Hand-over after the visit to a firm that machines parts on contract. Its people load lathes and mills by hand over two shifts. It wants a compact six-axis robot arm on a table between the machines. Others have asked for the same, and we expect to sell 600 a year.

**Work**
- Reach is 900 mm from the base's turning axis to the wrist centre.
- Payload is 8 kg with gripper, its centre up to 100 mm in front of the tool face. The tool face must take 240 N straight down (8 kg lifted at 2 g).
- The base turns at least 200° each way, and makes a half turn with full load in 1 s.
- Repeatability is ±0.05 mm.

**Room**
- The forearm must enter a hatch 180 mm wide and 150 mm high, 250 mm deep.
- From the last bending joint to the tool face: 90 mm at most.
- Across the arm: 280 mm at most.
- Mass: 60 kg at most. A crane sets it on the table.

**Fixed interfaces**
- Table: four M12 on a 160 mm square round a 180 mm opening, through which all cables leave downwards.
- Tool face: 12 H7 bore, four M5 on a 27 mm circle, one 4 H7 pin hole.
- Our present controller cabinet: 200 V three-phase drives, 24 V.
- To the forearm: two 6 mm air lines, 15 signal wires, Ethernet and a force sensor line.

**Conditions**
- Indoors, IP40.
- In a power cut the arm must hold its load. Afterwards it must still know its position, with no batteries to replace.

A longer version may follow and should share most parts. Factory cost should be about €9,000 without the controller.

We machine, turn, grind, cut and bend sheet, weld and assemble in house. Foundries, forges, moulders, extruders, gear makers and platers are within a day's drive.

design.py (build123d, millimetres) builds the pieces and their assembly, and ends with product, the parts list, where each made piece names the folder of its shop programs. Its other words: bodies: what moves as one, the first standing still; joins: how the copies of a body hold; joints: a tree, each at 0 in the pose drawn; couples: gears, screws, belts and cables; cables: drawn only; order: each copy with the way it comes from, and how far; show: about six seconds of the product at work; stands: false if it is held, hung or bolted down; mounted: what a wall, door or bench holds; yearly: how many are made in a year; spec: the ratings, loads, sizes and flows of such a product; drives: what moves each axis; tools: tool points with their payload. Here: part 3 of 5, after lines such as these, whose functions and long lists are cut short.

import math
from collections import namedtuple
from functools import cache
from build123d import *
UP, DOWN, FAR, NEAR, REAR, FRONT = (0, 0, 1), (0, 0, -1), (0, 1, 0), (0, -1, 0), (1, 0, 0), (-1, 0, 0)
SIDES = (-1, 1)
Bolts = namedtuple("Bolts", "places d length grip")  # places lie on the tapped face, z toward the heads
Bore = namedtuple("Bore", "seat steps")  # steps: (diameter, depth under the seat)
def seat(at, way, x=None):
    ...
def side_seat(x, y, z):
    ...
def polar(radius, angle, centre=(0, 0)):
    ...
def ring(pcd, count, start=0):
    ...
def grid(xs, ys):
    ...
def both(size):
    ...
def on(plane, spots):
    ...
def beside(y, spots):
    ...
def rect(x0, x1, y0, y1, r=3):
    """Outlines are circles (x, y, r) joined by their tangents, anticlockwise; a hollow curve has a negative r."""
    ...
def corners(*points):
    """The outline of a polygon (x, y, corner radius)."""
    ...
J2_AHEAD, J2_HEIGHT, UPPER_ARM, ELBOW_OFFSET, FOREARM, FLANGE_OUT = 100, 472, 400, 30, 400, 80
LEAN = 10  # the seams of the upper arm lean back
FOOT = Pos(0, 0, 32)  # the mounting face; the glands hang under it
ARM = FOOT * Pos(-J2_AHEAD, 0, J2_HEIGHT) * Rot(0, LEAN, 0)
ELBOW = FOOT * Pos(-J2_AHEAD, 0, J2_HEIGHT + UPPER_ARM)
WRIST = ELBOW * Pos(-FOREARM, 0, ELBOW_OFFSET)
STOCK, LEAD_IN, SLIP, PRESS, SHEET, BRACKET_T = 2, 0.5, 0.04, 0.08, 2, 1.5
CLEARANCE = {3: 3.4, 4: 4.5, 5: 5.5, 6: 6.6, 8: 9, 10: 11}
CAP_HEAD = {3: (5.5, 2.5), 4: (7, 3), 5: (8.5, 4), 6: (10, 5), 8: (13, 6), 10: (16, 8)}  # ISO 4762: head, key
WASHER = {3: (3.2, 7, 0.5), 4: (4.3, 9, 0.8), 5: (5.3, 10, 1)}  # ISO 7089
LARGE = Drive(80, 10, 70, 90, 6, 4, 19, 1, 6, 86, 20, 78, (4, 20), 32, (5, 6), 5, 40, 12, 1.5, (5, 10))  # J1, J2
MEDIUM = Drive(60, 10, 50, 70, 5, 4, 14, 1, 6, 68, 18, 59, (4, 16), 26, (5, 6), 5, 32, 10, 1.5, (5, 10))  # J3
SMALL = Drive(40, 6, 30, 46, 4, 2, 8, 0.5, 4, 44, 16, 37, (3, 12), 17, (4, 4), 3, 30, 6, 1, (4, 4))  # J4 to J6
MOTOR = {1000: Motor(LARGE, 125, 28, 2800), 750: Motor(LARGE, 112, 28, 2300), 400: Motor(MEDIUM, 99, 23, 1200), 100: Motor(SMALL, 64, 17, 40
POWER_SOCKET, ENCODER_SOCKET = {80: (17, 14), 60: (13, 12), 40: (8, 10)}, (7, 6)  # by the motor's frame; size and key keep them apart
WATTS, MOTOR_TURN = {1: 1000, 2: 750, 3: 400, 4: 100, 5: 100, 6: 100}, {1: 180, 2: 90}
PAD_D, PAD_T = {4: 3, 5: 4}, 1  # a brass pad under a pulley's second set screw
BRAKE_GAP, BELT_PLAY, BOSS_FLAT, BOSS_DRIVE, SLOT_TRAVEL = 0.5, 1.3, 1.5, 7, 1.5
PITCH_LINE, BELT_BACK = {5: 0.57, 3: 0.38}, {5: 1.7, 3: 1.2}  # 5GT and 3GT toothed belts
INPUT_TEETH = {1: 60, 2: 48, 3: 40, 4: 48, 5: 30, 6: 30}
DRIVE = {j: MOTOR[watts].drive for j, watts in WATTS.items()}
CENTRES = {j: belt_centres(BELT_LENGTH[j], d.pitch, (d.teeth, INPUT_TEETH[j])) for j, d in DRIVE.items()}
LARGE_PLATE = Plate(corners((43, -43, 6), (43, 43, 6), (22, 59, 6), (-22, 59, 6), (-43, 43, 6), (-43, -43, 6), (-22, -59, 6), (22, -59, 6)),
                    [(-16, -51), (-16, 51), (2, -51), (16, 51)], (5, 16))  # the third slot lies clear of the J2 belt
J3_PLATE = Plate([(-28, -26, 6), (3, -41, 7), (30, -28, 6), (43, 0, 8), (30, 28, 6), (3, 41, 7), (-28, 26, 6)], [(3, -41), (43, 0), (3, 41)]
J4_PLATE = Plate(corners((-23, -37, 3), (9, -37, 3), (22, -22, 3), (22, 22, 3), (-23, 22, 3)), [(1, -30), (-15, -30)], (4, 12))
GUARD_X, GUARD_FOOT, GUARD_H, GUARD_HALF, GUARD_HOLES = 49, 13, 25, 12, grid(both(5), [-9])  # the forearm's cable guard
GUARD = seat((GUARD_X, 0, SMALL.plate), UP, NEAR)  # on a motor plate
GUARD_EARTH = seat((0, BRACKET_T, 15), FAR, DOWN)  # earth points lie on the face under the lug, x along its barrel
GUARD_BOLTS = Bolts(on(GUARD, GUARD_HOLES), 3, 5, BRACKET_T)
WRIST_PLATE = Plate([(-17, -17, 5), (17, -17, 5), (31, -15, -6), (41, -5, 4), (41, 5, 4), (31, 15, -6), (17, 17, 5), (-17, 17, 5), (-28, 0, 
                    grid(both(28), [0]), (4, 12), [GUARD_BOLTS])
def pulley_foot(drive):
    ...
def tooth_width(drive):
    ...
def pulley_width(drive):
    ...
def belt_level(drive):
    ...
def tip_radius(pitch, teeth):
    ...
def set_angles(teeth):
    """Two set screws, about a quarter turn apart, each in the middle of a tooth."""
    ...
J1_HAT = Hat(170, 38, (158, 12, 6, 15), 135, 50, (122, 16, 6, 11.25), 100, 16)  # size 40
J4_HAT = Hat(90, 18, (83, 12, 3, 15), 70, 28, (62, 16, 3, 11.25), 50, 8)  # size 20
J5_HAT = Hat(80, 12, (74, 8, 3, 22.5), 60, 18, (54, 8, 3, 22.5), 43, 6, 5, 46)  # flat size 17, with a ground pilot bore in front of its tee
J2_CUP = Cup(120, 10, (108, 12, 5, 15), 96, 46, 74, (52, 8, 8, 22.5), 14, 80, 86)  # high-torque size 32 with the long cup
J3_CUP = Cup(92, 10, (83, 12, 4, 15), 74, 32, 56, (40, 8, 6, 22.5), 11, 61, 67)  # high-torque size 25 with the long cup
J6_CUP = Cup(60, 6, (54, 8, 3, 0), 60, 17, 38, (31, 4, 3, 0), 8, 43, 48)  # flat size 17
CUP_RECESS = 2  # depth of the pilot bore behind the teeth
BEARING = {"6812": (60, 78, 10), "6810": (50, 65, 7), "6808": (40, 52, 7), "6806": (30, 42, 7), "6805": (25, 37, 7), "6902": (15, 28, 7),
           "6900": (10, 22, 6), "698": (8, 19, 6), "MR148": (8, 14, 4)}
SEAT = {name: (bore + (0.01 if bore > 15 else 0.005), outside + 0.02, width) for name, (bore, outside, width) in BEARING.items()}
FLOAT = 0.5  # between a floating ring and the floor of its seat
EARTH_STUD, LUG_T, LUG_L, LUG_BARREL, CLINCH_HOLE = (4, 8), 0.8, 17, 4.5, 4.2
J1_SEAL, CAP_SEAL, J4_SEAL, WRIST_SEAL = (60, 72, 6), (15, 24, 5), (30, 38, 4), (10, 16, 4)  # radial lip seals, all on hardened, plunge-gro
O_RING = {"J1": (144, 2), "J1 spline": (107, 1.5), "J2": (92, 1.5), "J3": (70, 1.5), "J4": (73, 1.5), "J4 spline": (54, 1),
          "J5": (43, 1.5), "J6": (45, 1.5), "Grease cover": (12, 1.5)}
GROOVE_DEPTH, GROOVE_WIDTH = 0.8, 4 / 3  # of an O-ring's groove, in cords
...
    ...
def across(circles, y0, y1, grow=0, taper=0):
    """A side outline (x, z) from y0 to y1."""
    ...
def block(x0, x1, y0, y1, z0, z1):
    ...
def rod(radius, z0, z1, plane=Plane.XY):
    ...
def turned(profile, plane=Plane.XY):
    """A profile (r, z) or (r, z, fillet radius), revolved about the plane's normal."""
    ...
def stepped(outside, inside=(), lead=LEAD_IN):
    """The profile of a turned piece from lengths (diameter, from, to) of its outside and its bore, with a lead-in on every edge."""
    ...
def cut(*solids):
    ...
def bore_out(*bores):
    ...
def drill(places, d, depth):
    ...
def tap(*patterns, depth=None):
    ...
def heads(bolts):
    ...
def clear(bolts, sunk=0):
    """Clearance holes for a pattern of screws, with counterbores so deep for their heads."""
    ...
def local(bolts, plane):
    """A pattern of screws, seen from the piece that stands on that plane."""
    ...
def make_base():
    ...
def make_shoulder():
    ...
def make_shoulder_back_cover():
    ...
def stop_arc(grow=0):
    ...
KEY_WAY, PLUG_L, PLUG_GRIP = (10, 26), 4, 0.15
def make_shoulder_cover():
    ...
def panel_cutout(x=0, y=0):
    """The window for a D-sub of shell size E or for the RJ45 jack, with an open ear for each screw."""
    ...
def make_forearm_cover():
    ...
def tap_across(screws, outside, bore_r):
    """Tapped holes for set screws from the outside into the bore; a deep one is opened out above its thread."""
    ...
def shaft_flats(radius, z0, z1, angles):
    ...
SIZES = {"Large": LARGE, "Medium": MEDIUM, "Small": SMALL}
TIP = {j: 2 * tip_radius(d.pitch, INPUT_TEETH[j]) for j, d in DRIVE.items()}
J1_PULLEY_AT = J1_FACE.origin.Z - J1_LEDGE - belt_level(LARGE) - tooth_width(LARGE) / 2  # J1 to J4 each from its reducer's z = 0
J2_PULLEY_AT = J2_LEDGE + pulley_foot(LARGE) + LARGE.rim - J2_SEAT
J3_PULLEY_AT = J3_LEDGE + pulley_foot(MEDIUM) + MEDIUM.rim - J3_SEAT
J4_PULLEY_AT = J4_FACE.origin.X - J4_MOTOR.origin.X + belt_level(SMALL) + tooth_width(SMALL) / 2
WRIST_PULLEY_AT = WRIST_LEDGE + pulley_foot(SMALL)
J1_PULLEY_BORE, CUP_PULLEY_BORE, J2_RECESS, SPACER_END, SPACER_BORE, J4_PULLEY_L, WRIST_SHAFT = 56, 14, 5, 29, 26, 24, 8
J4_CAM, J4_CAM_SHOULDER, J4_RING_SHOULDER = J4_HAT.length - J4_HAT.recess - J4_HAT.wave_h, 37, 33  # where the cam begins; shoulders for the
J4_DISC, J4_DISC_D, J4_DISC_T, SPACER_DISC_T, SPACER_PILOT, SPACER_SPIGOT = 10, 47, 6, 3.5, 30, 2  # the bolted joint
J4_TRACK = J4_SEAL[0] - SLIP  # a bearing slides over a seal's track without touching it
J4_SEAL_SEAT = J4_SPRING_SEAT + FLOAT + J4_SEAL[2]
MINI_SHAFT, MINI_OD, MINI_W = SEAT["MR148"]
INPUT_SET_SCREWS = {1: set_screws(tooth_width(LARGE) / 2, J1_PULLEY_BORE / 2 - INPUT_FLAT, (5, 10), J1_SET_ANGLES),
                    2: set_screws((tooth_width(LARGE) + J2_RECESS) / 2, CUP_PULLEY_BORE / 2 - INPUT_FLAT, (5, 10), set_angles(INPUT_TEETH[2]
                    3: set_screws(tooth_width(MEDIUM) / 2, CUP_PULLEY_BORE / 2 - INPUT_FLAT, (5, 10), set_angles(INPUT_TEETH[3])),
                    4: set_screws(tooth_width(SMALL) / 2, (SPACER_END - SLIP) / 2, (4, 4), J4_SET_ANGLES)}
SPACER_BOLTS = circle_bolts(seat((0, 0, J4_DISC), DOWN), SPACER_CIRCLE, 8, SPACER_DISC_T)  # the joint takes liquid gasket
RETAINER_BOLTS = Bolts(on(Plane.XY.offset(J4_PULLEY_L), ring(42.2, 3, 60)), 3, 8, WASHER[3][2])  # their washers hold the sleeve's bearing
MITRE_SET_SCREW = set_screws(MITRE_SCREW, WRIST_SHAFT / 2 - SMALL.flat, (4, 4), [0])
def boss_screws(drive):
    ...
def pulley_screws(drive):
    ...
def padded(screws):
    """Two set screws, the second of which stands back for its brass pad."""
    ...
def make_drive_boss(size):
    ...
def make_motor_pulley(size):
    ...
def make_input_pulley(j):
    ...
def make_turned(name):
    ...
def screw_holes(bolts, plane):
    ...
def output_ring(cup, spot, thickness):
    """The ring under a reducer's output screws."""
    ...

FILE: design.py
def trunk_window(trunk):
    centre = trunk_place(trunk).position
    return [(centre.X + x, centre.Y + y, r) for x, y, r in rect(*both(trunk.length / 2 + TRUNK_PLAY), *both(trunk.width / 2 + TRUNK_PLAY), 1)]


def past_seam(x, y):
    """1 on the gland plate, -1 on the connector plate."""
    return 1 if Vector(x, y).dot(Vector(polar(1, PANEL_SEAM[0]))) > PANEL_SEAM[1] else -1


def panel_half(side, holes):
    """One of the two plates that close the recess under the foot."""
    (angle, offset), radius = PANEL_SEAM, CONNECTOR_RECESS.steps[0][0] / 2 - 0.5
    reach = radius + 0.1 - PANEL_CORNER
    half = math.degrees(math.acos((side * offset + PANEL_GAP / 2 + PANEL_CORNER) / reach))
    shape = [(0, 0, radius), *((*polar(reach, angle + 90 - 90 * side + turn), PANEL_CORNER) for turn in (half, -half))]
    return shape, SHEET, [hole for hole in screw_holes(CONNECTOR_BOLTS, CONNECTOR_PLATE) if past_seam(*hole[0][:2]) == side] + holes


def thread_holes(points, d):
    return [[(x, y, d / 2 + 0.2)] for x, y in points]


def holder_eye():
    """The sleeve holder's opening, with a tongue for each notch in the sleeve."""
    tongue, tip, wide = (J4_NOTCH - NOTCH_PLAY) / 2, J4_SLEEVE_BORE / 2, J4_SLEEVE_D / 2 + 1
    half = [(wide, -wide, 8), (wide, -tongue, 0.5), (tip, -tongue, 0.2), (tip, tongue, 0.2), (wide, tongue, 0.5), (wide, wide, 8)]
    return corners(*((s * x, s * y, r) for s in SIDES for x, y, r in half))


LEG_D, LEG_L = CLINCH_HOLE, 8  # self-clinching M3 standoff
GYRO_LEGS = [(p.position.X, p.position.Y) for p in GYRO_BOLTS.places]
PLATES = {  # outline, thickness, holes
    "Base top cover": (rect(BOX_STEP + 2.5, BOX_REAR - 2, -84, 84), SHEET, screw_holes(TOP_COVER_BOLTS, BOX_TOP_FACE.seat)),
    "Base rear plate": (rect(-86, 86, BOX_BOTTOM, BOX_TOP - 0.5), SHEET, screw_holes(REAR_PLATE_BOLTS, BOX_REAR_FACE.seat)),
    "Base bottom cover": (rect(FOOT_REAR + 2.5, 210, -68, 68), SHEET, screw_holes(BOTTOM_COVER_BOLTS, BOX_UNDERSIDE.seat)),
    "Port cover": (rect(-16.5, 16.5, -16.5, 16.5), SHEET, screw_holes(PORT_BOLTS, PORT_PAD.seat)),
    "Connector plate": panel_half(-1, [*screw_holes(POST_BOLTS, CONNECTOR_PLATE), *thread_holes([FORCE_INLET], SOCKET_THREAD), *thread_holes(AIR_INLETS, AIR_THREAD),
                                       panel_cutout(*USER_INLET), panel_cutout(*LAN_INLET), [(PANEL_EARTH.origin.X, PANEL_EARTH.origin.Y, EARTH_STUD[0] / 2)]]),
    "Gland plate": panel_half(1, thread_holes([POWER_GLAND], POWER_GLAND_SIZE[0]) + thread_holes([SIGNAL_GLAND], SIGNAL_GLAND_SIZE[0])),
    "Grease cover": (rect(*both(GREASE_COVER[0] / 2), *both(GREASE_COVER[1] / 2)), SHEET, screw_holes(WRIST_BOLTS, WRIST_SOLE.seat)),
    "Elbow top plate": (rect(*LID_X, -LID_HALF, LID_HALF), LID_T, screw_holes(LID_BOLTS, LID) + screw_holes(SADDLE_BOLTS, LID)
                        + [[(*LAMP_AT, SOCKET_THREAD / 2 + 0.2)], *([(x, y, LEG_D / 2)] for x, y in GYRO_LEGS)]),
    "J4 sleeve holder": ([(0, 0, HOLDER_D / 2)], SHEET, [*screw_holes(HOLDER_BOLTS, J4_HUB_FACE), holder_eye()]),
    "J2 output ring": output_ring(J2_CUP, DRUM_SPOT, J2_RING_T),
    "J3 output ring": output_ring(J3_CUP, ELBOW_SPOT, J3_RING_T),
    "Base cable bracket": (BRIDGE_OUTLINE, BRACKET_T, [*screw_holes(SOCKET_BOLTS, BRIDGE), *screw_holes(BRIDGE_BOLTS, BRIDGE), *([(x, y, TIE_HOLE / 2)] for x, y in BRIDGE_TIES),
                                                       trunk_window(SIGNAL_TRUNK), [(0, 0, SADDLE_EYE / 2)]]),
}
MOTOR_PLATES = {"Large motor plate": (LARGE_PLATE, LARGE), "J3 motor plate": (J3_PLATE, MEDIUM), "J4 motor plate": (J4_PLATE, SMALL),
                "Wrist motor plate": (WRIST_PLATE, SMALL)}


def make_plate(name):
    shape, thickness, holes = PLATES[name]
    with BuildPart() as plate:
        with BuildSketch():
            add(sketch(shape))
            add([sketch(hole) for hole in holes], mode=Mode.SUBTRACT)
        extrude(amount=thickness)
    return plate.part


def motor_bolts(drive):
    return Bolts(on(seat((0, 0, 0), DOWN), ring(drive.pcd, drive.screws, -45)), drive.screw, drive.flange + drive.plate, drive.flange)


def brake_bolts(drive):
    return Bolts(on(Plane.XY.offset(drive.plate), ring(drive.brake_pcd, drive.screws, 90)), *drive.brake_screw, drive.brake_screw[1] - drive.plate + 1)


def make_motor_plate(name):
    shape, drive = MOTOR_PLATES[name]
    with BuildPart() as plate:
        with BuildSketch():
            add(sketch(shape.outline))
            with Locations(*shape.slots):
                SlotCenterToCenter(2 * SLOT_TRAVEL, CLEARANCE[shape.screw[0]], mode=Mode.SUBTRACT)
        extrude(amount=drive.plate)
        bore_out(Bore(seat((0, 0, 0), DOWN), [(drive.pilot, drive.plate)]))
        tap(motor_bolts(drive), brake_bolts(drive), *shape.taps, depth=drive.plate)
    return plate.part


def countersink(points, d, thickness):
    with Locations(*((x, y, thickness) for x, y in points)):
        CounterSinkHole(CLEARANCE[d] / 2, 1.12 * d, counter_sink_angle=90)


def make_base_strip():
    with BuildPart() as strip:
        extrude(sketch(STRIP), STRIP_T, dir=UP)
        countersink(grid(STRIP_X, [0]), STRIP_BOLTS.d, STRIP_T)
    return strip.part


def make_elbow_stop_plate():
    with BuildPart() as plate:
        extrude(stop_arc(-0.5), ARC_T, dir=UP)
        countersink([polar(ARC_R, a) for a in ARC_SCREWS], ARC_BOLTS.d, ARC_T)
        drill([Pos(*polar(ARC_R, ARC_ENDS[0]), ARC_T)], CLEARANCE[ARC_HOLE], ARC_T)
    return plate.part


def angle_section(foot, height, half):
    """A bent angle: the foot lies on z = 0 toward -y, and the upright rises behind y = 0."""
    t = BRACKET_T
    section = Face(Wire.make_polygon([(-half, y, z) for y, z in ((-foot, 0), (t, 0), (t, height), (0, height), (0, t), (-foot, t))]))
    for corner, radius in (((-half, t, 0), 2 * t), ((-half, 0, t), t)):
        section = section.fillet_2d(radius, [section.vertices().sort_by_distance(corner)[0]])
    return section


def make_cable_bracket():
    with BuildPart() as bracket:
        extrude(angle_section(BRACKET_FOOT, BRACKET_H, BRACKET_HALF), 2 * BRACKET_HALF, dir=REAR)
        drill(on(Plane.XY.offset(BRACKET_T), BRACKET_HOLES), CLEARANCE[4], BRACKET_T)
        cut(across(BRACKET_NOTCH, -1, 3))
        drill(beside(BRACKET_T, TIE_HOLES), TIE_HOLE, BRACKET_T)
        drill([BRACKET_EARTH.location], EARTH_STUD[0], BRACKET_T)
    return bracket.part


def make_elbow_cable_bracket():
    eye = LID.origin.Z - ELBOW_OFFSET
    with BuildPart() as bracket:
        extrude(angle_section(SADDLE_FOOT, eye + SADDLE_HALF, SADDLE_HALF), 2 * SADDLE_HALF, dir=REAR)
        drill(local(SADDLE_BOLTS, SADDLE).places, CLINCH_HOLE, BRACKET_T)
        drill([SADDLE_EARTH.location], EARTH_STUD[0], BRACKET_T)
        drill(beside(BRACKET_T, [(0, eye)]), SADDLE_EYE, BRACKET_T)
    return bracket.part


def make_forearm_cable_guard():
    with BuildPart() as guard:
        extrude(angle_section(GUARD_FOOT, GUARD_H, GUARD_HALF), 2 * GUARD_HALF, dir=REAR)
        clear(local(GUARD_BOLTS, GUARD))
        drill([GUARD_EARTH.location], EARTH_STUD[0], BRACKET_T)
    return guard.part


def make_board(size, holes):
    with BuildPart() as board:
        with BuildSketch():
            Rectangle(*size)
            with Locations(*holes):
                Circle(1.6, mode=Mode.SUBTRACT)
        extrude(amount=BOARD_T)
    return board.part


# ---------------------------------------------------------------- bought units
def lathe(profile):
    with BuildPart() as piece:
        add(turned(profile))
    return piece.part


def socket_plane(motor):
    """Where the keyed plugs go in: the end of the 400 W motor, the side of the others."""
    if motor.drive is MEDIUM:
        return seat((0, 0, -motor.length), DOWN, FAR)
    return seat((motor.drive.side / 2, 0, motor.encoder / 2 - motor.length), REAR)


@cache
def make_motor(watts):
    motor = MOTOR[watts]
    d, end = motor.drive, motor.encoder - motor.length
    with BuildPart() as stator:
        extrude(sketch(rect(*both(d.side / 2), *both(d.side / 2), 4)), -end, dir=DOWN)
        add(rod((d.pilot - SLIP) / 2, 0, d.plate / 2))
        cut(*(slab([(*polar(d.pcd / 2, a), CAP_HEAD[d.screw][0] / 2 + 1), (*polar(d.pcd, a), d.side / 3)], (end, 0), (-d.flange, 0)) for a in range(45, 360, 90)))
        clear(motor_bolts(d))
        cut(rod(d.shaft / 2 + 0.03, end, d.plate), rod(d.side / 4 + 0.5, end + 7, -d.flange - 3))
    return stator.part


@cache
def make_rotor(watts):
    motor = MOTOR[watts]
    d, end = motor.drive, motor.encoder - motor.length
    top = pulley_foot(d) + pulley_width(d)
    with BuildPart() as rotor:
        add(turned(stepped([(d.shaft - SLIP, end + 1, end + 8), (d.side / 2, end + 8, -d.flange - 4), (d.shaft - SLIP, -d.flange - 4, top)])))
        shaft_flats(d.shaft / 2 - d.flat, d.plate + 1, top, set_angles(d.teeth))
    return rotor.part

@cache
def make_encoder(watts):
    motor = MOTOR[watts]
    side, z0, z1 = motor.drive.side, -motor.length, motor.encoder - motor.length
    with BuildPart() as encoder:
        add([rod(0.39 * side, z0, z1), block(0, side / 2, -side / 4, side / 4, z0 + 3, z1)])
        for hand, (width, height) in ((1, POWER_SOCKET[side]), (-1, ENCODER_SOCKET)):
            x, y = width / 2, height / 2
            shape = [(-x, -y), (x, -y), (x, y - 2), (x - 2, y), (-x, y)][::hand]
            cut(slab(corners(*((hand * (side / 8 + u), v, 0.5) for u, v in shape)), (-3, 0), (1, 0), plane=socket_plane(motor)))
    return encoder.part


@cache
def make_brake(size):
    d = SIZES[size]
    top, bore = d.plate + d.brake_h, d.boss + 3
    with BuildPart() as brake:
        add(turned(stepped([(d.brake_d, d.plate, top)], [(bore, d.plate, top - 5.6), (d.brake_pcd - 8, top - 5.6, top - 2.4), (bore, top - 2.4, top)])))
        clear(brake_bolts(d), d.brake_h - brake_bolts(d).grip)
    return brake.part


@cache
def make_brake_disc(size):
    d = SIZES[size]
    top, flat = d.plate + d.brake_h - 2.5, d.boss / 2 - BOSS_FLAT + 0.05
    with BuildPart() as disc:
        add(rod(d.brake_pcd / 2 - 4.5, top - 3, top))
        cut(rod(d.boss / 2 + 0.05, 0, top) & block(-30, 30, -flat, flat, 0, top))
    return disc.part


@cache
def make_belt(j):
    """Round the motor pulley at the origin and the input pulley on +x."""
    d = DRIVE[j]
    path = [(0, 0, tip_radius(d.pitch, d.teeth)), (CENTRES[j], 0, TIP[j] / 2)]
    with BuildPart() as belt:
        with BuildSketch(Plane.XY.offset(belt_level(d))):
            add(sketch(path, grow=BELT_BACK[d.pitch]))
            add(sketch(path, grow=0.02), mode=Mode.SUBTRACT)
        extrude(amount=d.belt / 2, both=True)
    return belt.part


def groove(name, z, way):
    """An O-ring's groove in a face; the ring stands a fifth of its cord above it."""
    bore, cord = O_RING[name]
    cut(turned([(r, z - way * depth) for r, depth in ((bore / 2, 0), (bore / 2 + GROOVE_WIDTH * cord, 0),
                                                     (bore / 2 + GROOVE_WIDTH * cord, GROOVE_DEPTH * cord), (bore / 2, GROOVE_DEPTH * cord))]))


def make_o_ring(name):
    bore, cord = O_RING[name]
    with BuildPart() as o_ring:
        Torus((bore + cord) / 2, cord / 2)
    return o_ring.part


def make_hat_flexspline(hat, o_ring=None):
    """The flexspline with the outer ring of the crossed roller bearing."""
    wave, inner, outer = hat.wave / 2, hat.spline_d / 2, (hat.od - SLIP) / 2
    with BuildPart() as flexspline:
        add(turned([(wave + 0.1, 2), (inner, 2), (inner, 0), (outer - LEAD_IN, 0), (outer, LEAD_IN), (outer, hat.ring), (inner + 0.03, hat.ring), (inner + 0.03, 3),
                    (wave + 1, 3), (wave + 1, hat.length - hat.recess), (wave + 0.1, hat.length - hat.recess)]))
        clear(circle_bolts(Plane.XY, hat.outer, 0, hat.ring))
        if o_ring:
            groove(o_ring, 0, -1)
    return flexspline.part


def make_hat_spline(hat, o_ring=None):
    """The circular spline with the inner ring of the crossed roller bearing."""
    with BuildPart() as spline:
        add(turned(stepped([(hat.spline_d - SLIP, 4, hat.length)], [(hat.wave + 2.1, 4, hat.length)], 0.3)))
        if hat.pilot:
            bore_out(Bore(Plane.XY.offset(hat.length), [(hat.pilot, hat.recess)]))
        drill(on(Plane.XY.offset(hat.length), circle_spots(hat.inner)), hat.inner[2], 2.7 * hat.inner[2])
        if o_ring:
            groove(o_ring, hat.length, 1)
    return spline.part


def make_cup_spline(cup, o_ring=None):
    """The circular spline with the housing of the crossed roller bearing."""
    front, neck = (4 if cup.body < cup.od else 1) - cup.depth, cup.hub - cup.depth - 2
    outside = [(cup.body - SLIP, front, 0), (cup.od, 0, cup.flange)] if cup.body < cup.od else [(cup.od - SLIP, front, cup.flange)]
    with BuildPart() as spline:
        add(turned(stepped(outside, [(cup.output + 0.06, front, neck), (cup.wave + 5, neck, -3), (cup.wave + 2.1, -3, cup.flange - CUP_RECESS),
                                     (cup.pilot, cup.flange - CUP_RECESS, cup.flange)], 0.3)))
        drill(on(Plane.XY.offset(cup.flange), circle_spots(cup.outer)), CLEARANCE[cup.outer[2]], cup.flange + cup.depth)
        if o_ring:
            groove(o_ring, cup.flange, 1)
    return spline.part


def output_spots(cup):
    return [(y, x) for x, y in TOOL_SCREWS] if cup is J6_CUP else circle_spots(cup.inner)


def make_cup_flexspline(cup):
    """The flexspline with the output flange, which is the inner ring of the crossed roller bearing."""
    wave, out, floor = cup.wave / 2, (cup.output - SLIP) / 2, cup.hub - cup.depth
    face = seat((0, 0, -cup.depth), DOWN)
    with BuildPart() as flexspline:
        add(turned([(0, -cup.depth), (out - 0.3, -cup.depth), (out, 0.3 - cup.depth), (out, floor - 1), (wave + 1, floor - 1), (wave + 1, cup.flange - 3),
                    (wave + 0.1, cup.flange - 3), (wave + 0.1, floor), (0, floor)]))
        drill(on(face, output_spots(cup)), cup.inner[2], cup.hub - 1.5)
        if cup is J6_CUP:
            drill([face.location], TOOL_BORE[0], 3)
            drill(on(face, [(y, x) for x, y in TOOL_DOWELS]), *TOOL_DOWEL_HOLE)
        else:
            bore_out(Bore(Plane.XY.offset(floor), [(SEAT["6900"][1], SEAT["6900"][2] + FLOAT)]))
            drill(on(face, ring(cup.inner[0], 2)), *DOWEL_HOLE)
    return flexspline.part


def make_wave_generator(j):
    """The elliptical cam in its thin bearing, on the input shaft."""
    with BuildPart() as wave:
        if j == 1:
            end, shaft, disc = J1_PULLEY_AT + tooth_width(LARGE), SEAT["6812"][0], J1_HAT.length - J1_HAT.recess
            add(turned(stepped([(shaft, -10, 0), (65, 0, disc - J1_HAT.wave_h), (J1_HAT.wave, disc - J1_HAT.wave_h, disc), (65, disc, J1_HAT.length),
                                (shaft, J1_HAT.length, J1_PULLEY_AT), (J1_PULLEY_BORE - SLIP, J1_PULLEY_AT, end)], [(J1_SLEEVE_D + 2, -10, end)])))
            shaft_flats(J1_PULLEY_BORE / 2 - INPUT_FLAT, J1_PULLEY_AT + 2, end, (0, 270))
        elif j in (2, 3):
            cup, foot = (J2_CUP, J2_PULLEY_AT) if j == 2 else (J3_CUP, J3_PULLEY_AT)
            floor, step, end = cup.hub - cup.depth, foot + J2_RECESS * (j == 2), foot + tooth_width(DRIVE[j])
            add(turned(stepped([(SEAT["6900"][0], floor - 6, floor), (13, floor, -3), (cup.wave, -3, cup.flange - 3), (18, cup.flange - 3, cup.flange - 1),
                                (SEAT["6902"][0], cup.flange - 1, step), (CUP_PULLEY_BORE - SLIP, step, end)], lead=0.3)))
            shaft_flats(CUP_PULLEY_BORE / 2 - INPUT_FLAT, step + 1, end, set_angles(INPUT_TEETH[j]))
        elif j == 4:
            floor, front, track = J4_DISC + SPACER_SPIGOT + FLOAT, J4_CAM + J4_HAT.wave_h, J4_HAT.length + SEAT["6806"][2]
            end = J4_HAT.length + J4_SEAL_SEAT - FLOAT
            add(turned(stepped([(J4_DISC_D, J4_DISC, J4_DISC + J4_DISC_T), (J4_CAM_SHOULDER, J4_DISC + J4_DISC_T, J4_CAM), (J4_HAT.wave, J4_CAM, front),
                                (J4_RING_SHOULDER, front, J4_HAT.length), (SEAT["6806"][0], J4_HAT.length, track), (J4_TRACK, track, end)],
                               [(SPACER_PILOT, J4_DISC, floor), (SPACER_BORE, floor, end)], 0.3)))
            tap(SPACER_BOLTS, depth=J4_DISC_T)
        elif j == 5:
            disc, foot, step = J5_HAT.length - J5_HAT.recess, WRIST_PULLEY_AT - J5_FACE.origin.Y, J5_CAP.origin.Y + J5_CAP_BEARING - J5_FACE.origin.Y
            add(turned(stepped([(MINI_SHAFT, J5_STUB, J5_STUB + MINI_W), (9.5, J5_STUB + MINI_W, disc - J5_HAT.wave_h), (J5_HAT.wave, disc - J5_HAT.wave_h, disc),
                                (WRIST_SEAL[0], disc, step), (MINI_SHAFT, step, foot - 0.5), (WRIST_SHAFT - SLIP, foot - 0.5, foot + pulley_width(SMALL))], lead=0.3)))
            shaft_flats(WRIST_SHAFT / 2 - SMALL.flat, foot + 1, foot + pulley_width(SMALL), set_angles(SMALL.teeth))
        else:
            collar, back = J6_CUP.flange + CARTRIDGE_T, -J6_FACE.origin.X - MITRE_BACK
            add(turned(stepped([(J6_CUP.wave, -3, J6_CUP.flange - 3), (9.5, J6_CUP.flange - 3, collar), (MINI_SHAFT, collar, back - 0.5),
                                (WRIST_SHAFT - SLIP, back - 0.5, back + MITRE_BACK - 7)], lead=0.3)))
            shaft_flats(WRIST_SHAFT / 2 - SMALL.flat, back + 1, back + MITRE_BACK, [90])
    return wave.part


@cache
def make_mitre_gear():
    """The cone's apex is the origin, and the hub points to +z."""
    pitch_r = MITRE_TEETH * MITRE_MODULE / 2
    toe, rise = 1 - MITRE_FACE / pitch_r / math.sqrt(2), MITRE_MODULE / math.sqrt(2)
    heel = [(pitch_r + rise, pitch_r - rise), (pitch_r - 2 * rise, pitch_r + 2 * rise)]
    flank = [(-1.25, 0.5), (-0.5, 0.67), (0, 0.83), (0.6, 1.1), (1.2, 1.45)]  # height over the pitch cone, half gap, in modules

    def gap(scale):
        points = [(pitch_r + h * rise, s * w * MITRE_MODULE, pitch_r - h * rise) for s in SIDES for h, w in flank[::s]]
        return Wire.make_polygon([Vector(p) * scale for p in points])

    with BuildPart() as gear:
        add(turned([(WRIST_SHAFT / 2, heel[1][1] * toe), (heel[1][0] * toe, heel[1][1] * toe), (heel[0][0] * toe, heel[0][1] * toe), *heel, (MITRE_HUB / 2, heel[1][1]),
                    (MITRE_HUB / 2, MITRE_BACK), (WRIST_SHAFT / 2, MITRE_BACK)]))
        with PolarLocations(0, MITRE_TEETH):
            cut(Solid.make_loft([gap(toe - 0.05), gap(1.02)], ruled=True))
        tap_across(MITRE_SET_SCREW, MITRE_HUB / 2, WRIST_SHAFT / 2)
    return gear.part


@cache
def make_bearing_ring(name, which):
    """In the large sizes the row of balls is drawn, as a bead on the inner ring that runs in the outer ring's groove."""
    bore, outside, width = BEARING[name]
    race = bore + 0.32 * (outside - bore)
    d0, d1, play, mode = (bore, race, 0, Mode.ADD) if which == "inner" else (race + 0.1, outside, 0.05, Mode.SUBTRACT)
    with BuildPart() as race_ring:
        add(turned(stepped([(d1, 0, width)], [(d0, 0, width)], 0.3)))
        if bore > 25:
            with Locations((0, 0, width / 2)):
                Torus(race / 2, (outside - bore) / 8 + play, mode=mode)
    return race_ring.part


@cache
def make_lip_seal(size):
    shaft, outside, width = size
    r0, r1 = (shaft - SLIP) / 2, outside / 2
    return lathe([(r0 + 0.4, 0), (r1, 0), (r1, width), (r1 - 1.2, width), (r1 - 1.2, 1.2), (r0 + 1.6, 1.2), (r0 + 1.2, width - 1), (r0, width - 1), (r0, width - 2)])


def hexagon(across_flats, z0, z1, mode=Mode.ADD):
    with BuildSketch(Plane.XY.offset(z0)) as shape:
        RegularPolygon(across_flats / 2, 6, major_radius=False)
    extrude(shape.sketch, z1 - z0, dir=UP, mode=mode)


@cache
def make_screw(standard, d, length):
    """The origin is the middle of the face that bears on the work, or the top of a set or countersunk screw."""
    r, (head, key) = d / 2, CAP_HEAD[d]
    shank = [(0, -length), (0.77 * r, -length), (r, 0.24 * r - length)]
    top, crown, key = {"ISO4762": (d, [(r, 0), (head / 2, 0), (head / 2, 0.9 * d), (0.45 * head, d)], key),
                       "ISO7380": (0.55 * d, [(r, 0), (0.95 * d, 0), (0.95 * d, 0.1 * d), (0.75 * d, 0.37 * d), (0.4 * d, 0.55 * d)], 0.62 * d),
                       "ISO7045": (0.775 * d, [(r, 0), (d, 0), (d, 0.35 * d), (0.85 * d, 0.6 * d), (0.55 * d, 0.775 * d)], 0),
                       "ISO10642": (0, [(r, -0.62 * d), (1.12 * d, 0)], 0.62 * d),
                       "ISO4026": (0, [(r, 0)], r)}[standard]
    with BuildPart() as screw:
        add(turned([*shank, *crown, (0, top)]))
        if key:
            hexagon(key, top - 0.42 * d, top, Mode.SUBTRACT)
        else:
            cut(*(Rot(0, 0, a) * block(-r, r, -0.45, 0.45, 0.3 * d, d) for a in (0, 90)))
    return screw.part


@cache
def make_washer(d):
    bore, outside, thickness = WASHER[d]
    return make_spacer(bore, outside, thickness)


@cache
def make_spacer(bore, outside, height):
    with BuildPart() as spacer:
        add(rod(outside / 2, 0, height))
        cut(rod(bore / 2, 0, height))
    return spacer.part


@cache
def make_pad(d):
    return lathe(stepped([(PAD_D[d], -PAD_T, 0)], lead=0))


@cache
def make_dowel(d, length):
    return lathe(stepped([(d, 0, length)]))


@cache
def make_diamond_pin(d, depth):
    """A round shank under z = 0 that stands on its hole's floor, an undercut, and a head that bears on two lands at +y and -y: it carries torque, and gives way toward the round dowel."""
    land, (undercut, half) = DIAMOND_LAND * d / 2, DIAMOND_NECK
    flat = land * math.cos(math.radians(DIAMOND_RELIEF)) + math.sqrt(d ** 2 / 4 - land ** 2) * math.sin(math.radians(DIAMOND_RELIEF))
    with BuildPart() as pin:
        add(turned(stepped([(d + DIAMOND_FIT, -depth, -half), (d - undercut, -half, half), (d - DIAMOND_FIT, half, depth - DIAMOND_SHORT)])))
        shaft_flats(flat, 0, depth, [way + turn for way in (0, 180) for turn in both(DIAMOND_RELIEF)])
    return pin.part


@cache
def make_lock_nut(thread, across_flats, height):
    with BuildPart() as nut:
        hexagon(across_flats, 0, height)
        cut(rod(thread / 2, 0, height))
    return nut.part


@cache
def make_clinch_nut():
    return lathe(stepped([(CLINCH_HOLE, -0.9, 0), (6.3, 0, 1.5)], [(3, -0.9, 1.5)], 0))


@cache
def make_earth_stud():
    r, length = EARTH_STUD[0] / 2, EARTH_STUD[1]
    return lathe([(0, 0), (r, 0), (r, length - 0.5), (r - 0.5, length), (0, length)])


@cache
def make_earth_lug():
    barrel = seat((0, 0, LUG_BARREL / 2 + 0.2), REAR)
    with BuildPart() as lug:
        add([slab([(0, 0, 4), (8, 0, 1.5)], (0, 0), (LUG_T, 0)), rod(LUG_BARREL / 2, 7, LUG_L, barrel)])
        cut(rod(WASHER[EARTH_STUD[0]][0] / 2, 0, LUG_T), rod(EARTH_WIRE / 2 + 0.1, 10, LUG_L, barrel))
    return lug.part


@cache
def make_earth_nut():
    with BuildPart() as nut:
        hexagon(7, 0, 3.2)
        add(turned([(0, 3.2), (3.3, 3.2), (2.8, 5), (0, 5)]))
        cut(rod(EARTH_STUD[0] / 2, 0, 5))
    return nut.part


def make_gland(thread, across_flats, height, cable_d):
    r = across_flats / 2
    with BuildPart() as gland:
        add(turned([(0, -9), (thread / 2, -9), (thread / 2, 0), (r - 1, 0), (r - 1, height, 5), (0, height)]))
        hexagon(across_flats, 0, 11)
        hexagon(across_flats - 3, 13, height - 6)
        cut(rod(thread / 2 - 3, height - 2, height), rod(cable_d / 2 + 0.1, -9, height))
    return gland.part


@cache
def make_air_union():
    with BuildPart() as union:
        add(turned(stepped([(AIR_THREAD, -12, 0), (13, 0, 16)], [(6, -12, -4), (4, -4, 6), (6, 6, 16)])))
        hexagon(14, 0, 3)
        cut(rod(2, 0, 3))
    return union.part


@cache
def make_air_elbow():
    mouth, barb, root, tip = seat((0, 0, 12), FRONT), AIR_BARB[0] / 2, -AIR_OUTLETS.length, -AIR_OUTLETS.length - AIR_BARB[1]
    with BuildPart() as elbow:
        add([rod(AIR_OUTLETS.d / 2, root, 0), turned([(0, 4), (4.2, 4), (4.2, 16, 3), (0, 16)]), rod(5, 0, 16, mouth), rod(3.8, 16, 18, mouth), rod(5.2, 18, 19.5, mouth)])
        add(turned([(0, tip), (1.9, tip), (barb, tip + 2), (1.9, tip + 2), (barb, tip + 4), (1.9, tip + 4), (1.9, root), (0, root)]))
        hexagon(9, 0, 4)
        cut(rod(1.5, tip, 12), rod(2, -2, 5, mouth), rod(3, 5, 20, mouth))
    return elbow.part


@cache
def make_round_socket():
    with BuildPart() as socket:
        add(turned(stepped([(SOCKET_THREAD, -7, 0), (13, 0, 4)], lead=0.3)))
        cut(rod(4, 1, 4) - block(-1, 1, 2.5, 5, 0, 4))
    return socket.part


@cache
def make_panel_connector(kind):
    """A flange of D-sub size E round a 15-way socket with two jack posts, an RJ45 jack, or the socket with its hooded plug."""
    (long, high, flange), (width, height, depth) = PANEL_FLANGE, RJ45_BODY if kind == "RJ45" else DSUB_BODY
    posts, face, (mouth_w, mouth_h, mouth_depth) = grid(both(DSUB_PITCH / 2), [0]), flange + 3, RJ45_MOUTH
    with BuildPart() as connector:
        add(slab(rect(*both(long / 2), *both(high / 2), 1.5), (0, 0), (flange, 0)))
        add(slab(rect(*both(width / 2), *both(height / 2), 1.5), (-depth, 0), (face if kind == "RJ45" else 0, 0)))
        if kind == "RJ45":
            cut(block(*both(mouth_w / 2), 4.6 - mouth_h, 4.6, face - mouth_depth, face), block(-3.1, 3.1, -3.9, 0, face - mouth_depth, face),
                block(-2.05, 2.05, -5.2, 0, face - mouth_depth, face))  # the plug's mouth, and the steps for its latch
        else:
            add(slab(corners((-7, -4, 1.5), (7, -4, 1.5), (8.5, 4, 1.5), (-8.5, 4, 1.5)), (flange, 0), (face, 0)))
            add([rod(2.4, flange, JACK_POST, Plane((x, y, 0))) for x, y in posts])
        if kind == "hooded":
            add(across(corners((-22, face, 1), (22, face, 1), (22, 14, 2), (13, 14, 1), (13, 32, 3), (-13, 32, 3), (-13, 14, 1), (-22, 14, 2)), -7.5, 7.5))
        elif kind == "D-sub":
            cut(block(-5.8, 5.8, -3, 3, face - 1.5, face))
        drill(on(Plane.XY.offset(JACK_POST), posts), 3, JACK_POST)
    return connector.part


@cache
def make_socket_gasket():
    with BuildPart() as gasket:
        with BuildSketch():
            RectangleRounded(*PANEL_FLANGE[:2], 1.5)
            add(sketch(panel_cutout()), mode=Mode.SUBTRACT)
        extrude(amount=GASKET_T)
    return gasket.part


def trunk_body(trunk):
    return rect(*both(trunk.length / 2), *both(trunk.width / 2), trunk.width / 8)


def trunk_flange(trunk, z0, z1):
    return slab([(x, y, EAR_R) for x, y in trunk_ears(trunk)], (z0, 0), (z1, 0))


def trunk_nose(trunk, play=0):
    """What goes into the plug; it is narrower on one side, and fits one way only."""
    x, y = trunk.length / 2 - CLAMP_WALL, trunk.width / 2 - CLAMP_WALL
    return slab(corners((1.5 - x, -y, 1.5), (x - 1.5, -y, 1.5), (x, y, 1.5), (-x, y, 1.5)), (-TRUNK_EAR - TRUNK_NOSE - play, play), (-TRUNK_EAR, play))


def make_trunk_socket(trunk):
    """The arm's half: its ears lie under the bracket, and are tapped through for its own screws and those of the plug."""
    with BuildPart() as socket:
        add([slab(trunk_body(trunk), (-TRUNK_EAR, 0), (TRUNK_H, 0)), trunk_flange(trunk, -TRUNK_EAR, 0), trunk_nose(trunk)])
        drill(on(Plane.XY, trunk_ears(trunk)), SOCKET_BOLTS.d, TRUNK_EAR)
    return socket.part


def make_trunk_plug(trunk):
    """The controller's half: a hood that narrows to the cable's clamp, with an ear for each locking screw."""
    clamp, knee, neck, end = trunk.cable / 2 + CLAMP_WALL, -TRUNK_EAR - trunk.hood / 2, 8 - TRUNK_EAR - trunk.hood, -TRUNK_EAR - trunk.hood
    with BuildPart() as plug:
        add([slab(trunk_body(trunk), (knee, 0), (-TRUNK_EAR, 0)), trunk_flange(trunk, -TRUNK_EAR - PLUG_EAR, -TRUNK_EAR), rod(clamp - 0.1, end, neck)])
        add(Solid.make_loft([Plane.XY.offset(neck) * outline(rect(*both(clamp), *both(clamp), 2)), Plane.XY.offset(knee) * outline(trunk_body(trunk))], ruled=True))
        cut(trunk_nose(trunk, 0.1), rod(trunk.cable / 2 + 0.1, end, neck))
        clear(locking_bolts(trunk))
    return plug.part


@cache
def make_post():
    with BuildPart() as post:
        hexagon(POST_AF, 0, POST_L)
        drill([Pos(0, 0, POST_L), Rot(180, 0, 0)], POST_BOLTS.d, POST_BOLTS.length + 2)
    return post.part


@cache
def make_edge_guard():
    """A channel strip round the notch of a cable bracket."""
    with BuildPart() as guard:
        add(across(BRACKET_NOTCH, -1, BRACKET_T + 1, 2.5))
        cut(across(BRACKET_NOTCH, -2, BRACKET_T + 2, -1), across(BRACKET_NOTCH, 0, BRACKET_T, 3) - across(BRACKET_NOTCH, 0, BRACKET_T))
        cut(block(-BRACKET_HALF, BRACKET_HALF, -5, 5, BRACKET_H, 2 * BRACKET_H))
    return guard.part


@cache
def make_grommet():
    r = SADDLE_EYE / 2
    return lathe([(r - 1.5, -1), (r + 1.5, -1), (r + 1.5, 0), (r, 0), (r, BRACKET_T), (r + 1.5, BRACKET_T), (r + 1.5, BRACKET_T + 1), (r - 1.5, BRACKET_T + 1)])


@cache
def make_plug():
    rib = (KEY_WAY[0] + PLUG_GRIP) / 2
    return lathe([(0, 0), *(point for z in (0, PLUG_L / 2) for point in ((rib - 0.4, z), (rib, z + 1), (rib, z + PLUG_L / 2))), (0, PLUG_L)])


def make_lamp():
    r = LAMP_D / 2
    return lathe([(0, -10), (SOCKET_THREAD / 2, -10), (SOCKET_THREAD / 2, 0), (r, 0), (r, 10, r - 0.5), (0, 10)])


def make_stop_pad():
    d, height = STOP_PAD_SIZE
    return lathe(stepped([(STOP_PAD_STUD.d, -STOP_PAD_STUD.length, 0), (d, 0, height)]))


# ---------------------------------------------------------------- where things sit
LINK = {"base": FOOT, "shoulder": FOOT, "upper arm": ARM, "elbow": ELBOW, "forearm": WRIST, "wrist": WRIST, "flange": WRIST}
LINKS, AXES = list(LINK), range(1, 7)
CARRIER = {1: "base", 2: "shoulder", 3: "upper arm", 4: "elbow", 5: "forearm", 6: "forearm"}
MOTOR_AT = {j: LINK[CARRIER[j]] * plane.location for j, plane in zip(AXES, (J1_MOTOR, J2_MOTOR, J3_MOTOR, J4_MOTOR, J5_MOTOR, J6_MOTOR))}
STATOR_AT = {j: MOTOR_AT[j] * Rot(0, 0, MOTOR_TURN.get(j, 0)) for j in AXES}
GEAR_AT = {j: frame * plane.location for j, frame, plane in zip(AXES, (FOOT, FOOT, ARM, ELBOW, WRIST, WRIST), (J1_FACE, J2_FACE, J3_FACE, J4_FACE, J5_FACE, J6_FACE))}
FLIP = Rot(180, 0, 0)
J2_OUT_AT, J2_CAP_AT, J3_CAP_AT = GEAR_AT[2] * Rot(0, 0, LEAN), GEAR_AT[2] * Pos(0, 0, J2_CUP.flange), GEAR_AT[3] * Pos(0, 0, J3_CUP.flange)
J3_OUT_AT = GEAR_AT[3] * Rot(0, 0, -LEAN)
J5_CAP = side_seat(0, TINE_OUT - J5_CAP_T, 0)
CARTRIDGE = seat((-NOSE_FLOOR, 0, 0), REAR, UP)
CROSS_AT = WRIST * seat((0, 0, 0), NEAR, FRONT).location * Rot(0, 0, 180 / MITRE_TEETH)
MITRE_AT = [WRIST * seat((0, 0, 0), FRONT, NEAR).location, CROSS_AT]
PULLEY_AT = {1: GEAR_AT[1] * Pos(0, 0, J1_PULLEY_AT + tooth_width(LARGE)) * FLIP, 2: GEAR_AT[2] * Pos(0, 0, J2_PULLEY_AT), 3: GEAR_AT[3] * Pos(0, 0, J3_PULLEY_AT),
             4: GEAR_AT[4] * Pos(0, 0, J4_PULLEY_AT) * FLIP, 5: GEAR_AT[5] * Pos(0, 0, WRIST_PULLEY_AT - J5_FACE.origin.Y), 6: CROSS_AT * Pos(0, 0, WRIST_PULLEY_AT)}
USERS = {size: [j for j in AXES if DRIVE[j] is drive] for size, drive in SIZES.items()}
STOCK_PULLEY_AT = {size: [MOTOR_AT[j] * Pos(0, 0, pulley_foot(SIZES[size])) for j in USERS[size]] for size in SIZES}
STOCK_PULLEY_AT["Small"] += [PULLEY_AT[5], PULLEY_AT[6]]  # like all input pulleys, these go without flanges: the belt slides on from the side
SHELL_AT = [WRIST * side_seat(0, s * TINE_OUT, 0).location for s in SIDES]
PANEL = Plane(FOOT * CONNECTOR_PLATE.offset(SHEET).location)
GASKET_AT = [*on(PANEL, [USER_INLET, LAN_INLET]), *(place * USER_SOCKET.location for place in SHELL_AT)]
DSUB_AT = [place * Pos(0, 0, GASKET_T) for place in GASKET_AT]
J4_SEAL_AT = [ELBOW * J4_SEATS.seat.offset(-J4_SEATS.steps[2][1]).location, WRIST * J4_OUT.offset(J4_SEAL_SEAT).location * FLIP]
LAMP = ELBOW * LID.location * Pos(*LAMP_AT, LID_T)
BRACKET_AT = [FOOT * SHOULDER_BRACKET.location, ARM * FORK_BRACKET.location]
EARTHS = {  # link: the place of its earth point, the sheet that has the stud, and that sheet's thickness
    "base": (FOOT * CONNECTOR_PLATE.location * PANEL_EARTH.location, "Connector plate-1", SHEET),
    **{link: (place * BRACKET_EARTH.location, f"Cable bracket-{k}", BRACKET_T) for k, (link, place) in enumerate(zip(LINKS[1:], BRACKET_AT), 1)},
    "elbow": (ELBOW * SADDLE.location * SADDLE_EARTH.location, "Elbow cable bracket-1", BRACKET_T),
    "forearm": (MOTOR_AT[6] * GUARD.location * GUARD_EARTH.location, "Forearm cable guard-1", BRACKET_T),
}
SHIM_AT = [*(PULLEY_AT[j] * FLIP for j in (5, 6)), *(place * Pos(0, 0, MITRE_BACK) for place in MITRE_AT)]

BEARINGS = {  # place, the shaft in it and that shaft's body, the housing round it and that housing's body
    "6812": [(GEAR_AT[1] * Pos(0, 0, J1_HAT.length), "J1 wave generator-1", "J1 input", "Base-1", "base"),
             (GEAR_AT[1] * FLIP, "J1 wave generator-1", "J1 input", "Shoulder-1", "shoulder"),
             (FOOT * J2_TRUNNION.location * Pos(0, 0, -J2_PIN.shoulder) * FLIP, "J2 trunnion-1", "shoulder", "Upper arm drum-1", "upper arm")],
    "6810": [(ARM * J3_TRUNNION.location * Pos(0, 0, -J3_PIN.shoulder) * FLIP, "J3 trunnion-1", "upper arm", "Elbow-1", "elbow")],
    "6808": [(WRIST * J6_TRUNNION.offset(2).location, "J5 trunnion-1", "wrist", "Forearm-1", "forearm")],
    "6806": [(GEAR_AT[4] * FLIP, "J4 spacer-1", "J4 input", "Elbow-1", "elbow"),
             (GEAR_AT[4] * Pos(0, 0, J4_HAT.length), "J4 wave generator-1", "J4 input", "J4 flange-1", "forearm")],
    "6805": [(PULLEY_AT[4] * Pos(0, 0, J4_PULLEY_L - 7), "J4 cable sleeve-1", "forearm", "J4 input pulley-1", "J4 input")],
    "6902": [(place * Pos(0, 0, -1), f"J{j} wave generator-1", f"J{j} input", f"J{j} input cap-1", CARRIER[j]) for j, place in ((2, J2_CAP_AT), (3, J3_CAP_AT))],
    "6900": [(GEAR_AT[j] * Pos(0, 0, cup.hub - cup.depth) * FLIP, f"J{j} wave generator-1", f"J{j} input", f"J{j} flexspline-1", LINKS[j])
             for j, cup in ((2, J2_CUP), (3, J3_CUP))],
    "698": [(WRIST * J5_CAP.offset(J5_CAP_BEARING).location, "J5 wave generator-1", "J5 input", "J5 input cap-1", "forearm"),
            (WRIST * J6_TRUNNION.offset(J6_PIN_BEARING).location, "J6 cross shaft-1", "J6 cross shaft", "J5 trunnion-1", "wrist")],
    "MR148": [(GEAR_AT[5] * Pos(0, 0, J5_STUB), "J5 wave generator-1", "J5 input", "J5 bearing holder-1", "wrist"),
              (WRIST * J6_TRUNNION.offset(MITRE_BACK + 1 - WRIST_HALF).location, "J6 cross shaft-1", "J6 cross shaft", "J5 trunnion-1", "wrist"),
              *((WRIST * CARTRIDGE.offset(z).location, "J6 wave generator-1", "J6 input", "J6 bearing cartridge-1", "wrist") for z in (0, NOSE_FLOOR - MITRE_BACK - 5))],
}
BONDED = [("6812", 2), ("6805", 1), ("6902", 1), ("6902", 2), ("698", 1), ("698", 2), ("MR148", 4)]  # the bearings that locate their shafts


def moved(bolts, *frames):
    return bolts._replace(places=[frame * place for frame in frames for place in bolts.places])


def joined(*patterns):
    return patterns[0]._replace(places=[place for bolts in patterns for place in bolts.places])


# Set screws and all screws in or on a drive go in with medium threadlocker. The cap screws of the reducers and the tool flange are class 12.9.
SCREWS = {  # standard, pattern, body (none: it goes with its motor unit or pulley)
    "J1 ring screw": ("ISO4762", moved(J1_RING_BOLTS, FOOT), "shoulder"),
    "J1 spline screw": ("ISO4762", moved(J1_SPLINE_BOLTS, FOOT), "base"),
    "J1 clamp screw": ("ISO4762", moved(J1_CLAMPS, FOOT), "base"),
    "Top cover screw": ("ISO7380", moved(TOP_COVER_BOLTS, FOOT), "base"),
    "Rear plate screw": ("ISO4762", moved(REAR_PLATE_BOLTS, FOOT), "base"),
    "Bottom cover screw": ("ISO7380", moved(BOTTOM_COVER_BOLTS, FOOT), "base"),
    "Connector plate screw": ("ISO7380", moved(CONNECTOR_BOLTS, FOOT), "base"),
    "Port cover screw": ("ISO7380", moved(PORT_BOLTS, FOOT), "base"),
    "Strip screw": ("ISO10642", moved(STRIP_BOLTS, FOOT), "base"),
    "Inlet screw": ("ISO7380", moved(Bolts(on(seat((0, 0, 0), DOWN), grid(both(DSUB_PITCH / 2), [0])), 3, 5, SHEET + GASKET_T), *DSUB_AT[:2]), "base"),
    "Post screw": ("ISO7380", moved(POST_BOLTS, FOOT), "base"),
    "Base bracket screw": ("ISO7380", moved(BRIDGE_BOLTS, FOOT), "base"),
    "Trunk socket screw": ("ISO7380", moved(SOCKET_BOLTS, FOOT), "base"),
    "Trunk plug screw": ("ISO4762", moved(TRUNK_BOLTS, FOOT), "base"),
    "J2 ring screw": ("ISO4762", moved(J2_RING_BOLTS, FOOT), "shoulder"),
    "J2 trunnion screw": ("ISO4762", moved(J2_PIN_BOLTS, FOOT), "shoulder"),
    "J2 clamp screw": ("ISO4762", moved(J2_CLAMPS, FOOT), "shoulder"),
    "Shoulder cover screw": ("ISO7045", moved(CHEEK_BOLTS, FOOT), "shoulder"),
    "Back cover screw": ("ISO4762", moved(BACK_BOLTS, FOOT), "shoulder"),
    "Control board screw": ("ISO7380", moved(CONTROL_BOLTS, FOOT), "shoulder"),
    "Shoulder bracket screw": ("ISO4762", moved(SHOULDER_BRACKET_BOLTS, FOOT), "shoulder"),
    "J2 output screw": ("ISO4762", moved(J2_OUTPUT_BOLTS, ARM), "upper arm"),
    "Upper arm screw": ("ISO4762", moved(ARM_BOLTS, ARM), "upper arm"),
    "Fork screw": ("ISO4762", moved(FORK_BOLTS, ARM), "upper arm"),
    "J3 ring screw": ("ISO4762", moved(J3_RING_BOLTS, ARM), "upper arm"),
    "J3 trunnion screw": ("ISO4762", moved(J3_PIN_BOLTS, ARM), "upper arm"),
    "J3 clamp screw": ("ISO4762", moved(J3_CLAMPS, ARM), "upper arm"),
    "Upper arm cover screw": ("ISO7045", moved(FORK_COVER_BOLTS, ARM), "upper arm"),
    "Fork bracket screw": ("ISO4762", moved(FORK_BRACKET_BOLTS, ARM), "upper arm"),
    "J3 output screw": ("ISO4762", moved(J3_OUTPUT_BOLTS, ELBOW), "elbow"),
    "J4 ring screw": ("ISO4762", moved(J4_RING_BOLTS, ELBOW), "elbow"),
    "J4 clamp screw": ("ISO4762", moved(J4_CLAMPS, ELBOW), "elbow"),
    "Elbow cover screw": ("ISO7045", moved(DOME_BOLTS, ELBOW), "elbow"),
    "Top plate screw": ("ISO7380", moved(LID_BOLTS, ELBOW), "elbow"),
    "Elbow bracket screw": ("ISO7380", moved(SADDLE_BOLTS, ELBOW), "elbow"),
    "Gyro board screw": ("ISO7380", moved(GYRO_BOLTS, ELBOW), "elbow"),
    "Stop plate screw": ("ISO10642", moved(ARC_BOLTS, ELBOW), "elbow"),
    "J4 spacer screw": ("ISO4762", moved(SPACER_BOLTS, GEAR_AT[4]), "J4 input"),
    "J4 bearing screw": ("ISO4762", moved(RETAINER_BOLTS, PULLEY_AT[4]), "J4 input"),
    "J4 spline screw": ("ISO4762", moved(J4_SPLINE_BOLTS, WRIST), "forearm"),
    "Sleeve holder screw": ("ISO4762", moved(HOLDER_BOLTS, WRIST), "forearm"),
    "Extension screw": ("ISO4762", moved(TUBE_BOLTS, WRIST), "forearm"),
    "Clip screw": ("ISO7380", moved(CLIP_BOLTS, WRIST), "forearm"),
    "Forearm screw": ("ISO4762", moved(FOREARM_BOLTS, WRIST), "forearm"),
    "J5 spline screw": ("ISO4762", moved(J5_SPLINE_BOLTS, WRIST), "forearm"),
    "Wrist clamp screw": ("ISO4762", moved(WRIST_CLAMPS, WRIST), "forearm"),
    "Guard screw": ("ISO7380", moved(GUARD_BOLTS, MOTOR_AT[6]), "forearm"),
    "Forearm cover screw": ("ISO7045", moved(SHELL_BOLTS, WRIST), "forearm"),
    "Outlet screw": ("ISO7380", moved(Bolts(on(seat((0, 0, 0), DOWN), grid(both(DSUB_PITCH / 2), [0])), 3, 5, SHELL_WALL + GASKET_T), *DSUB_AT[2:]), "forearm"),
    "J5 ring screw": ("ISO4762", moved(J5_RING_BOLTS, WRIST), "wrist"),
    "J5 trunnion screw": ("ISO4762", moved(J6_PIN_BOLTS, WRIST), "wrist"),
    "J6 ring screw": ("ISO4762", moved(J6_RING_BOLTS, WRIST), "wrist"),
    "Wrist screw": ("ISO4762", moved(WRIST_BOLTS, WRIST), "wrist"),
    "Tool flange screw": ("ISO4762", moved(TOOL_BOLTS, WRIST), "flange"),
    **{f"J{j} pulley set screw": ("ISO4026", moved(pattern, PULLEY_AT[j]), f"J{j} input") for j, pattern in INPUT_SET_SCREWS.items()},
    "Mitre set screw": ("ISO4026", moved(MITRE_SET_SCREW, *MITRE_AT), None),
    **{f"{size} motor screw": ("ISO4762", moved(motor_bolts(d), *(MOTOR_AT[j] for j in USERS[size])), None) for size, d in SIZES.items()},
    **{f"{size} brake screw": ("ISO4762", moved(brake_bolts(d), *(MOTOR_AT[j] for j in USERS[size])), None) for size, d in SIZES.items()},
    **{f"{size} boss set screw": ("ISO4026", moved(boss_screws(d), *(MOTOR_AT[j] for j in USERS[size])), None) for size, d in SIZES.items()},
    **{f"{size} pulley set screw": ("ISO4026", moved(padded(pulley_screws(d)), *STOCK_PULLEY_AT[size]), None) for size, d in SIZES.items()},
}
WITH_WASHERS = ("J1 clamp", "J2 clamp", "J3 clamp", "J4 clamp", "Wrist clamp", "J4 bearing")
# A round dowel and a diamond pin locate each of these pieces' joints. Both are pressed into it; z points out of it, and x along the line between the two.
PIN_PAIRS = {"Upper arm drum": [ARM * p for p in on(DRUM_FACE.seat, LOWER_DOWELS)],
             "Upper arm extension": [ARM * p * Rot(0, 0, 90) for p in on(EXTENSION_FACES[1].seat, UPPER_DOWELS)],
             "Forearm extension": [WRIST * p * Rot(0, 0, 90) for p in on(TUBE_FACES[1].seat, FOREARM_DOWELS)],
             "J2 flexspline": [ARM * p * Rot(180, 0, 0) for p in J2_DOWELS], "J3 flexspline": [ELBOW * p * Rot(180, 0, 0) for p in J3_DOWELS]}
TOOL_DOWEL_AT, TOOL_DIAMOND_PIN_AT = (WRIST * place for place in on(TOOL_SEAT, TOOL_DOWELS))
LOCK_NUTS = {"Power gland nut": (POWER_GLAND_SIZE[0], 32, 6), "Signal gland nut": (SIGNAL_GLAND_SIZE[0], 26, 6), "Air union nut": (AIR_THREAD, 17, 4),
             "Socket nut": (SOCKET_THREAD, 14, 3)}


def screws(name):
    standard, bolts, _ = SCREWS[name]
    return [place * make_screw(standard, bolts.d, bolts.length) for place in heads(bolts)]


def washers(name):
    bolts = SCREWS[f"{name} screw"][1]
    return [place * FLIP * make_washer(bolts.d) for place in heads(bolts)]


def rings(name, which):
    return [place * make_bearing_ring(name, which) for place, *_ in BEARINGS[name]]


def pulley_flanges(size):
    flange, drive = make_turned(f"{size} pulley flange"), SIZES[size]
    return [place * Pos(0, 0, z) * flange for place in STOCK_PULLEY_AT[size][:len(USERS[size])] for z in (0, pulley_width(drive) - drive.rim)]


def pads(size):
    bolts = SCREWS[f"{size} pulley set screw"][1]
    return [place * Pos(0, 0, -bolts.length) * make_pad(bolts.d) for place in bolts.places[1::2]]


def belt_place(j):
    hub = (MOTOR_AT[j].inverse() * PULLEY_AT[j]).position
    return MOTOR_AT[j] * Rot(0, 0, math.degrees(math.atan2(hub.Y, hub.X)))


def in_groove(name, place, z, way):
    return place * Pos(0, 0, z - way * 0.3 * O_RING[name][1])


def behind_panel(points):
    return [place * Pos(0, 0, -SHEET) * FLIP for place in on(PANEL, points)]


if __name__ == "__main__":
    bosses = {size: make_drive_boss(size) for size in SIZES}
    pulleys = {size: make_motor_pulley(size) for size in SIZES}
    motor_plates = {name: make_motor_plate(name) for name in MOTOR_PLATES}
    strip, bracket, shoulder_cover, forearm_cover = make_base_strip(), make_cable_bracket(), make_shoulder_cover(), make_forearm_cover()
    assembly = Compound(children=[
        FOOT * make_base(),  # Base-1
        FOOT * BOX_TOP_FACE.seat.location * make_plate("Base top cover"),  # Base top cover-1
        FOOT * BOX_REAR_FACE.seat.location * make_plate("Base rear plate"),  # Base rear plate-1
        FOOT * BOX_UNDERSIDE.seat.location * make_plate("Base bottom cover"),  # Base bottom cover-1
        FOOT * PORT_PAD.seat.location * make_plate("Port cover"),  # Port cover-1
        *[FOOT * pocket.seat.location * strip for pocket in STRIP_POCKETS],  # Base strip
        FOOT * CONNECTOR_PLATE.location * make_plate("Connector plate"),  # Connector plate-1
        FOOT * CONNECTOR_PLATE.location * make_plate("Gland plate"),  # Gland plate-1
        on(PANEL, [POWER_GLAND])[0] * make_gland(*POWER_GLAND_SIZE, POWER_TRUNK.cable),  # Power gland-1
        on(PANEL, [SIGNAL_GLAND])[0] * make_gland(*SIGNAL_GLAND_SIZE, SIGNAL_TRUNK.cable),  # Signal gland-1
        behind_panel([POWER_GLAND])[0] * make_lock_nut(*LOCK_NUTS["Power gland nut"]),  # Power gland nut-1
        behind_panel([SIGNAL_GLAND])[0] * make_lock_nut(*LOCK_NUTS["Signal gland nut"]),  # Signal gland nut-1
        *[place * make_air_union() for place in on(PANEL, AIR_INLETS)],  # Air union
        *[place * make_lock_nut(*LOCK_NUTS["Air union nut"]) for place in behind_panel(AIR_INLETS)],  # Air union nut
        *[place * make_round_socket() for place in (*on(PANEL, [FORCE_INLET]), WRIST * FORCE_SOCKET.places[0])],  # Force sensor socket
        *[place * make_lock_nut(*LOCK_NUTS["Socket nut"]) for place in (*behind_panel([FORCE_INLET]), LAMP * Pos(0, 0, -LID_T) * FLIP)],  # Socket nut
        DSUB_AT[0] * make_panel_connector("hooded"),  # User inlet-1
        DSUB_AT[2] * make_panel_connector("D-sub"),  # User outlet-1
        *[place * make_panel_connector("RJ45") for place in DSUB_AT[1::2]],  # Ethernet jack
        *[place * make_socket_gasket() for place in GASKET_AT],  # Socket gasket
        *[FOOT * Pos(x, y, CONNECTOR_DEPTH) * make_post() for x, y in POSTS],  # Bracket post
        FOOT * BRIDGE.location * make_plate("Base cable bracket"),  # Base cable bracket-1
        FOOT * trunk_place(POWER_TRUNK) * make_trunk_socket(POWER_TRUNK),  # Power socket-1
        FOOT * trunk_place(SIGNAL_TRUNK) * make_trunk_socket(SIGNAL_TRUNK),  # Signal socket-1
        FOOT * trunk_place(POWER_TRUNK) * make_trunk_plug(POWER_TRUNK),  # Power plug-1
        FOOT * trunk_place(SIGNAL_TRUNK) * make_trunk_plug(SIGNAL_TRUNK),  # Signal plug-1
        GEAR_AT[1] * make_hat_flexspline(J1_HAT, "J1"),  # J1 flexspline-1
        GEAR_AT[1] * make_hat_spline(J1_HAT, "J1 spline"),  # J1 circular spline-1
        GEAR_AT[1] * make_wave_generator(1),  # J1 wave generator-1
        in_groove("J1", GEAR_AT[1], 0, -1) * make_o_ring("J1"),  # J1 O-ring-1
        in_groove("J1 spline", GEAR_AT[1], J1_HAT.length, 1) * make_o_ring("J1 spline"),  # J1 spline O-ring-1
        FOOT * J1_SEATS.seat.offset(-J1_SEATS.steps[3][1]).location * make_lip_seal(J1_SEAL),  # J1 lip seal-1
        PULLEY_AT[1] * make_input_pulley(1),  # J1 input pulley-1
        FOOT * make_turned("J1 cable sleeve"),  # J1 cable sleeve-1
        FOOT * make_shoulder(),  # Shoulder-1
        *[FOOT * side_seat(CHEEK_MID[0], s * CHEEK_OUT, CHEEK_MID[1]).location * Rot(0, 0, -s * CHEEK_SLANT) * shoulder_cover for s in SIDES],  # Shoulder cover
        FOOT * BACK_SEAT.seat.location * make_shoulder_back_cover(),  # Shoulder back cover-1
        FOOT * CONTROL_BOARD.offset(BOARD_LEGS).location * make_board(CONTROL_SIZE, CONTROL_HOLES),  # Control board-1
        *[FOOT * place * make_spacer(3.2, 6, BOARD_LEGS) for place in CONTROL_BOLTS.places],  # Board spacer
        *[place * bracket for place in BRACKET_AT],  # Cable bracket
        *[place * make_edge_guard() for place in BRACKET_AT],  # Edge guard
        GEAR_AT[2] * make_cup_spline(J2_CUP, "J2"),  # J2 circular spline-1
        J2_OUT_AT * make_cup_flexspline(J2_CUP),  # J2 flexspline-1
        GEAR_AT[2] * make_wave_generator(2),  # J2 wave generator-1
        in_groove("J2", J2_CAP_AT, 0, 1) * make_o_ring("J2"),  # J2 O-ring-1
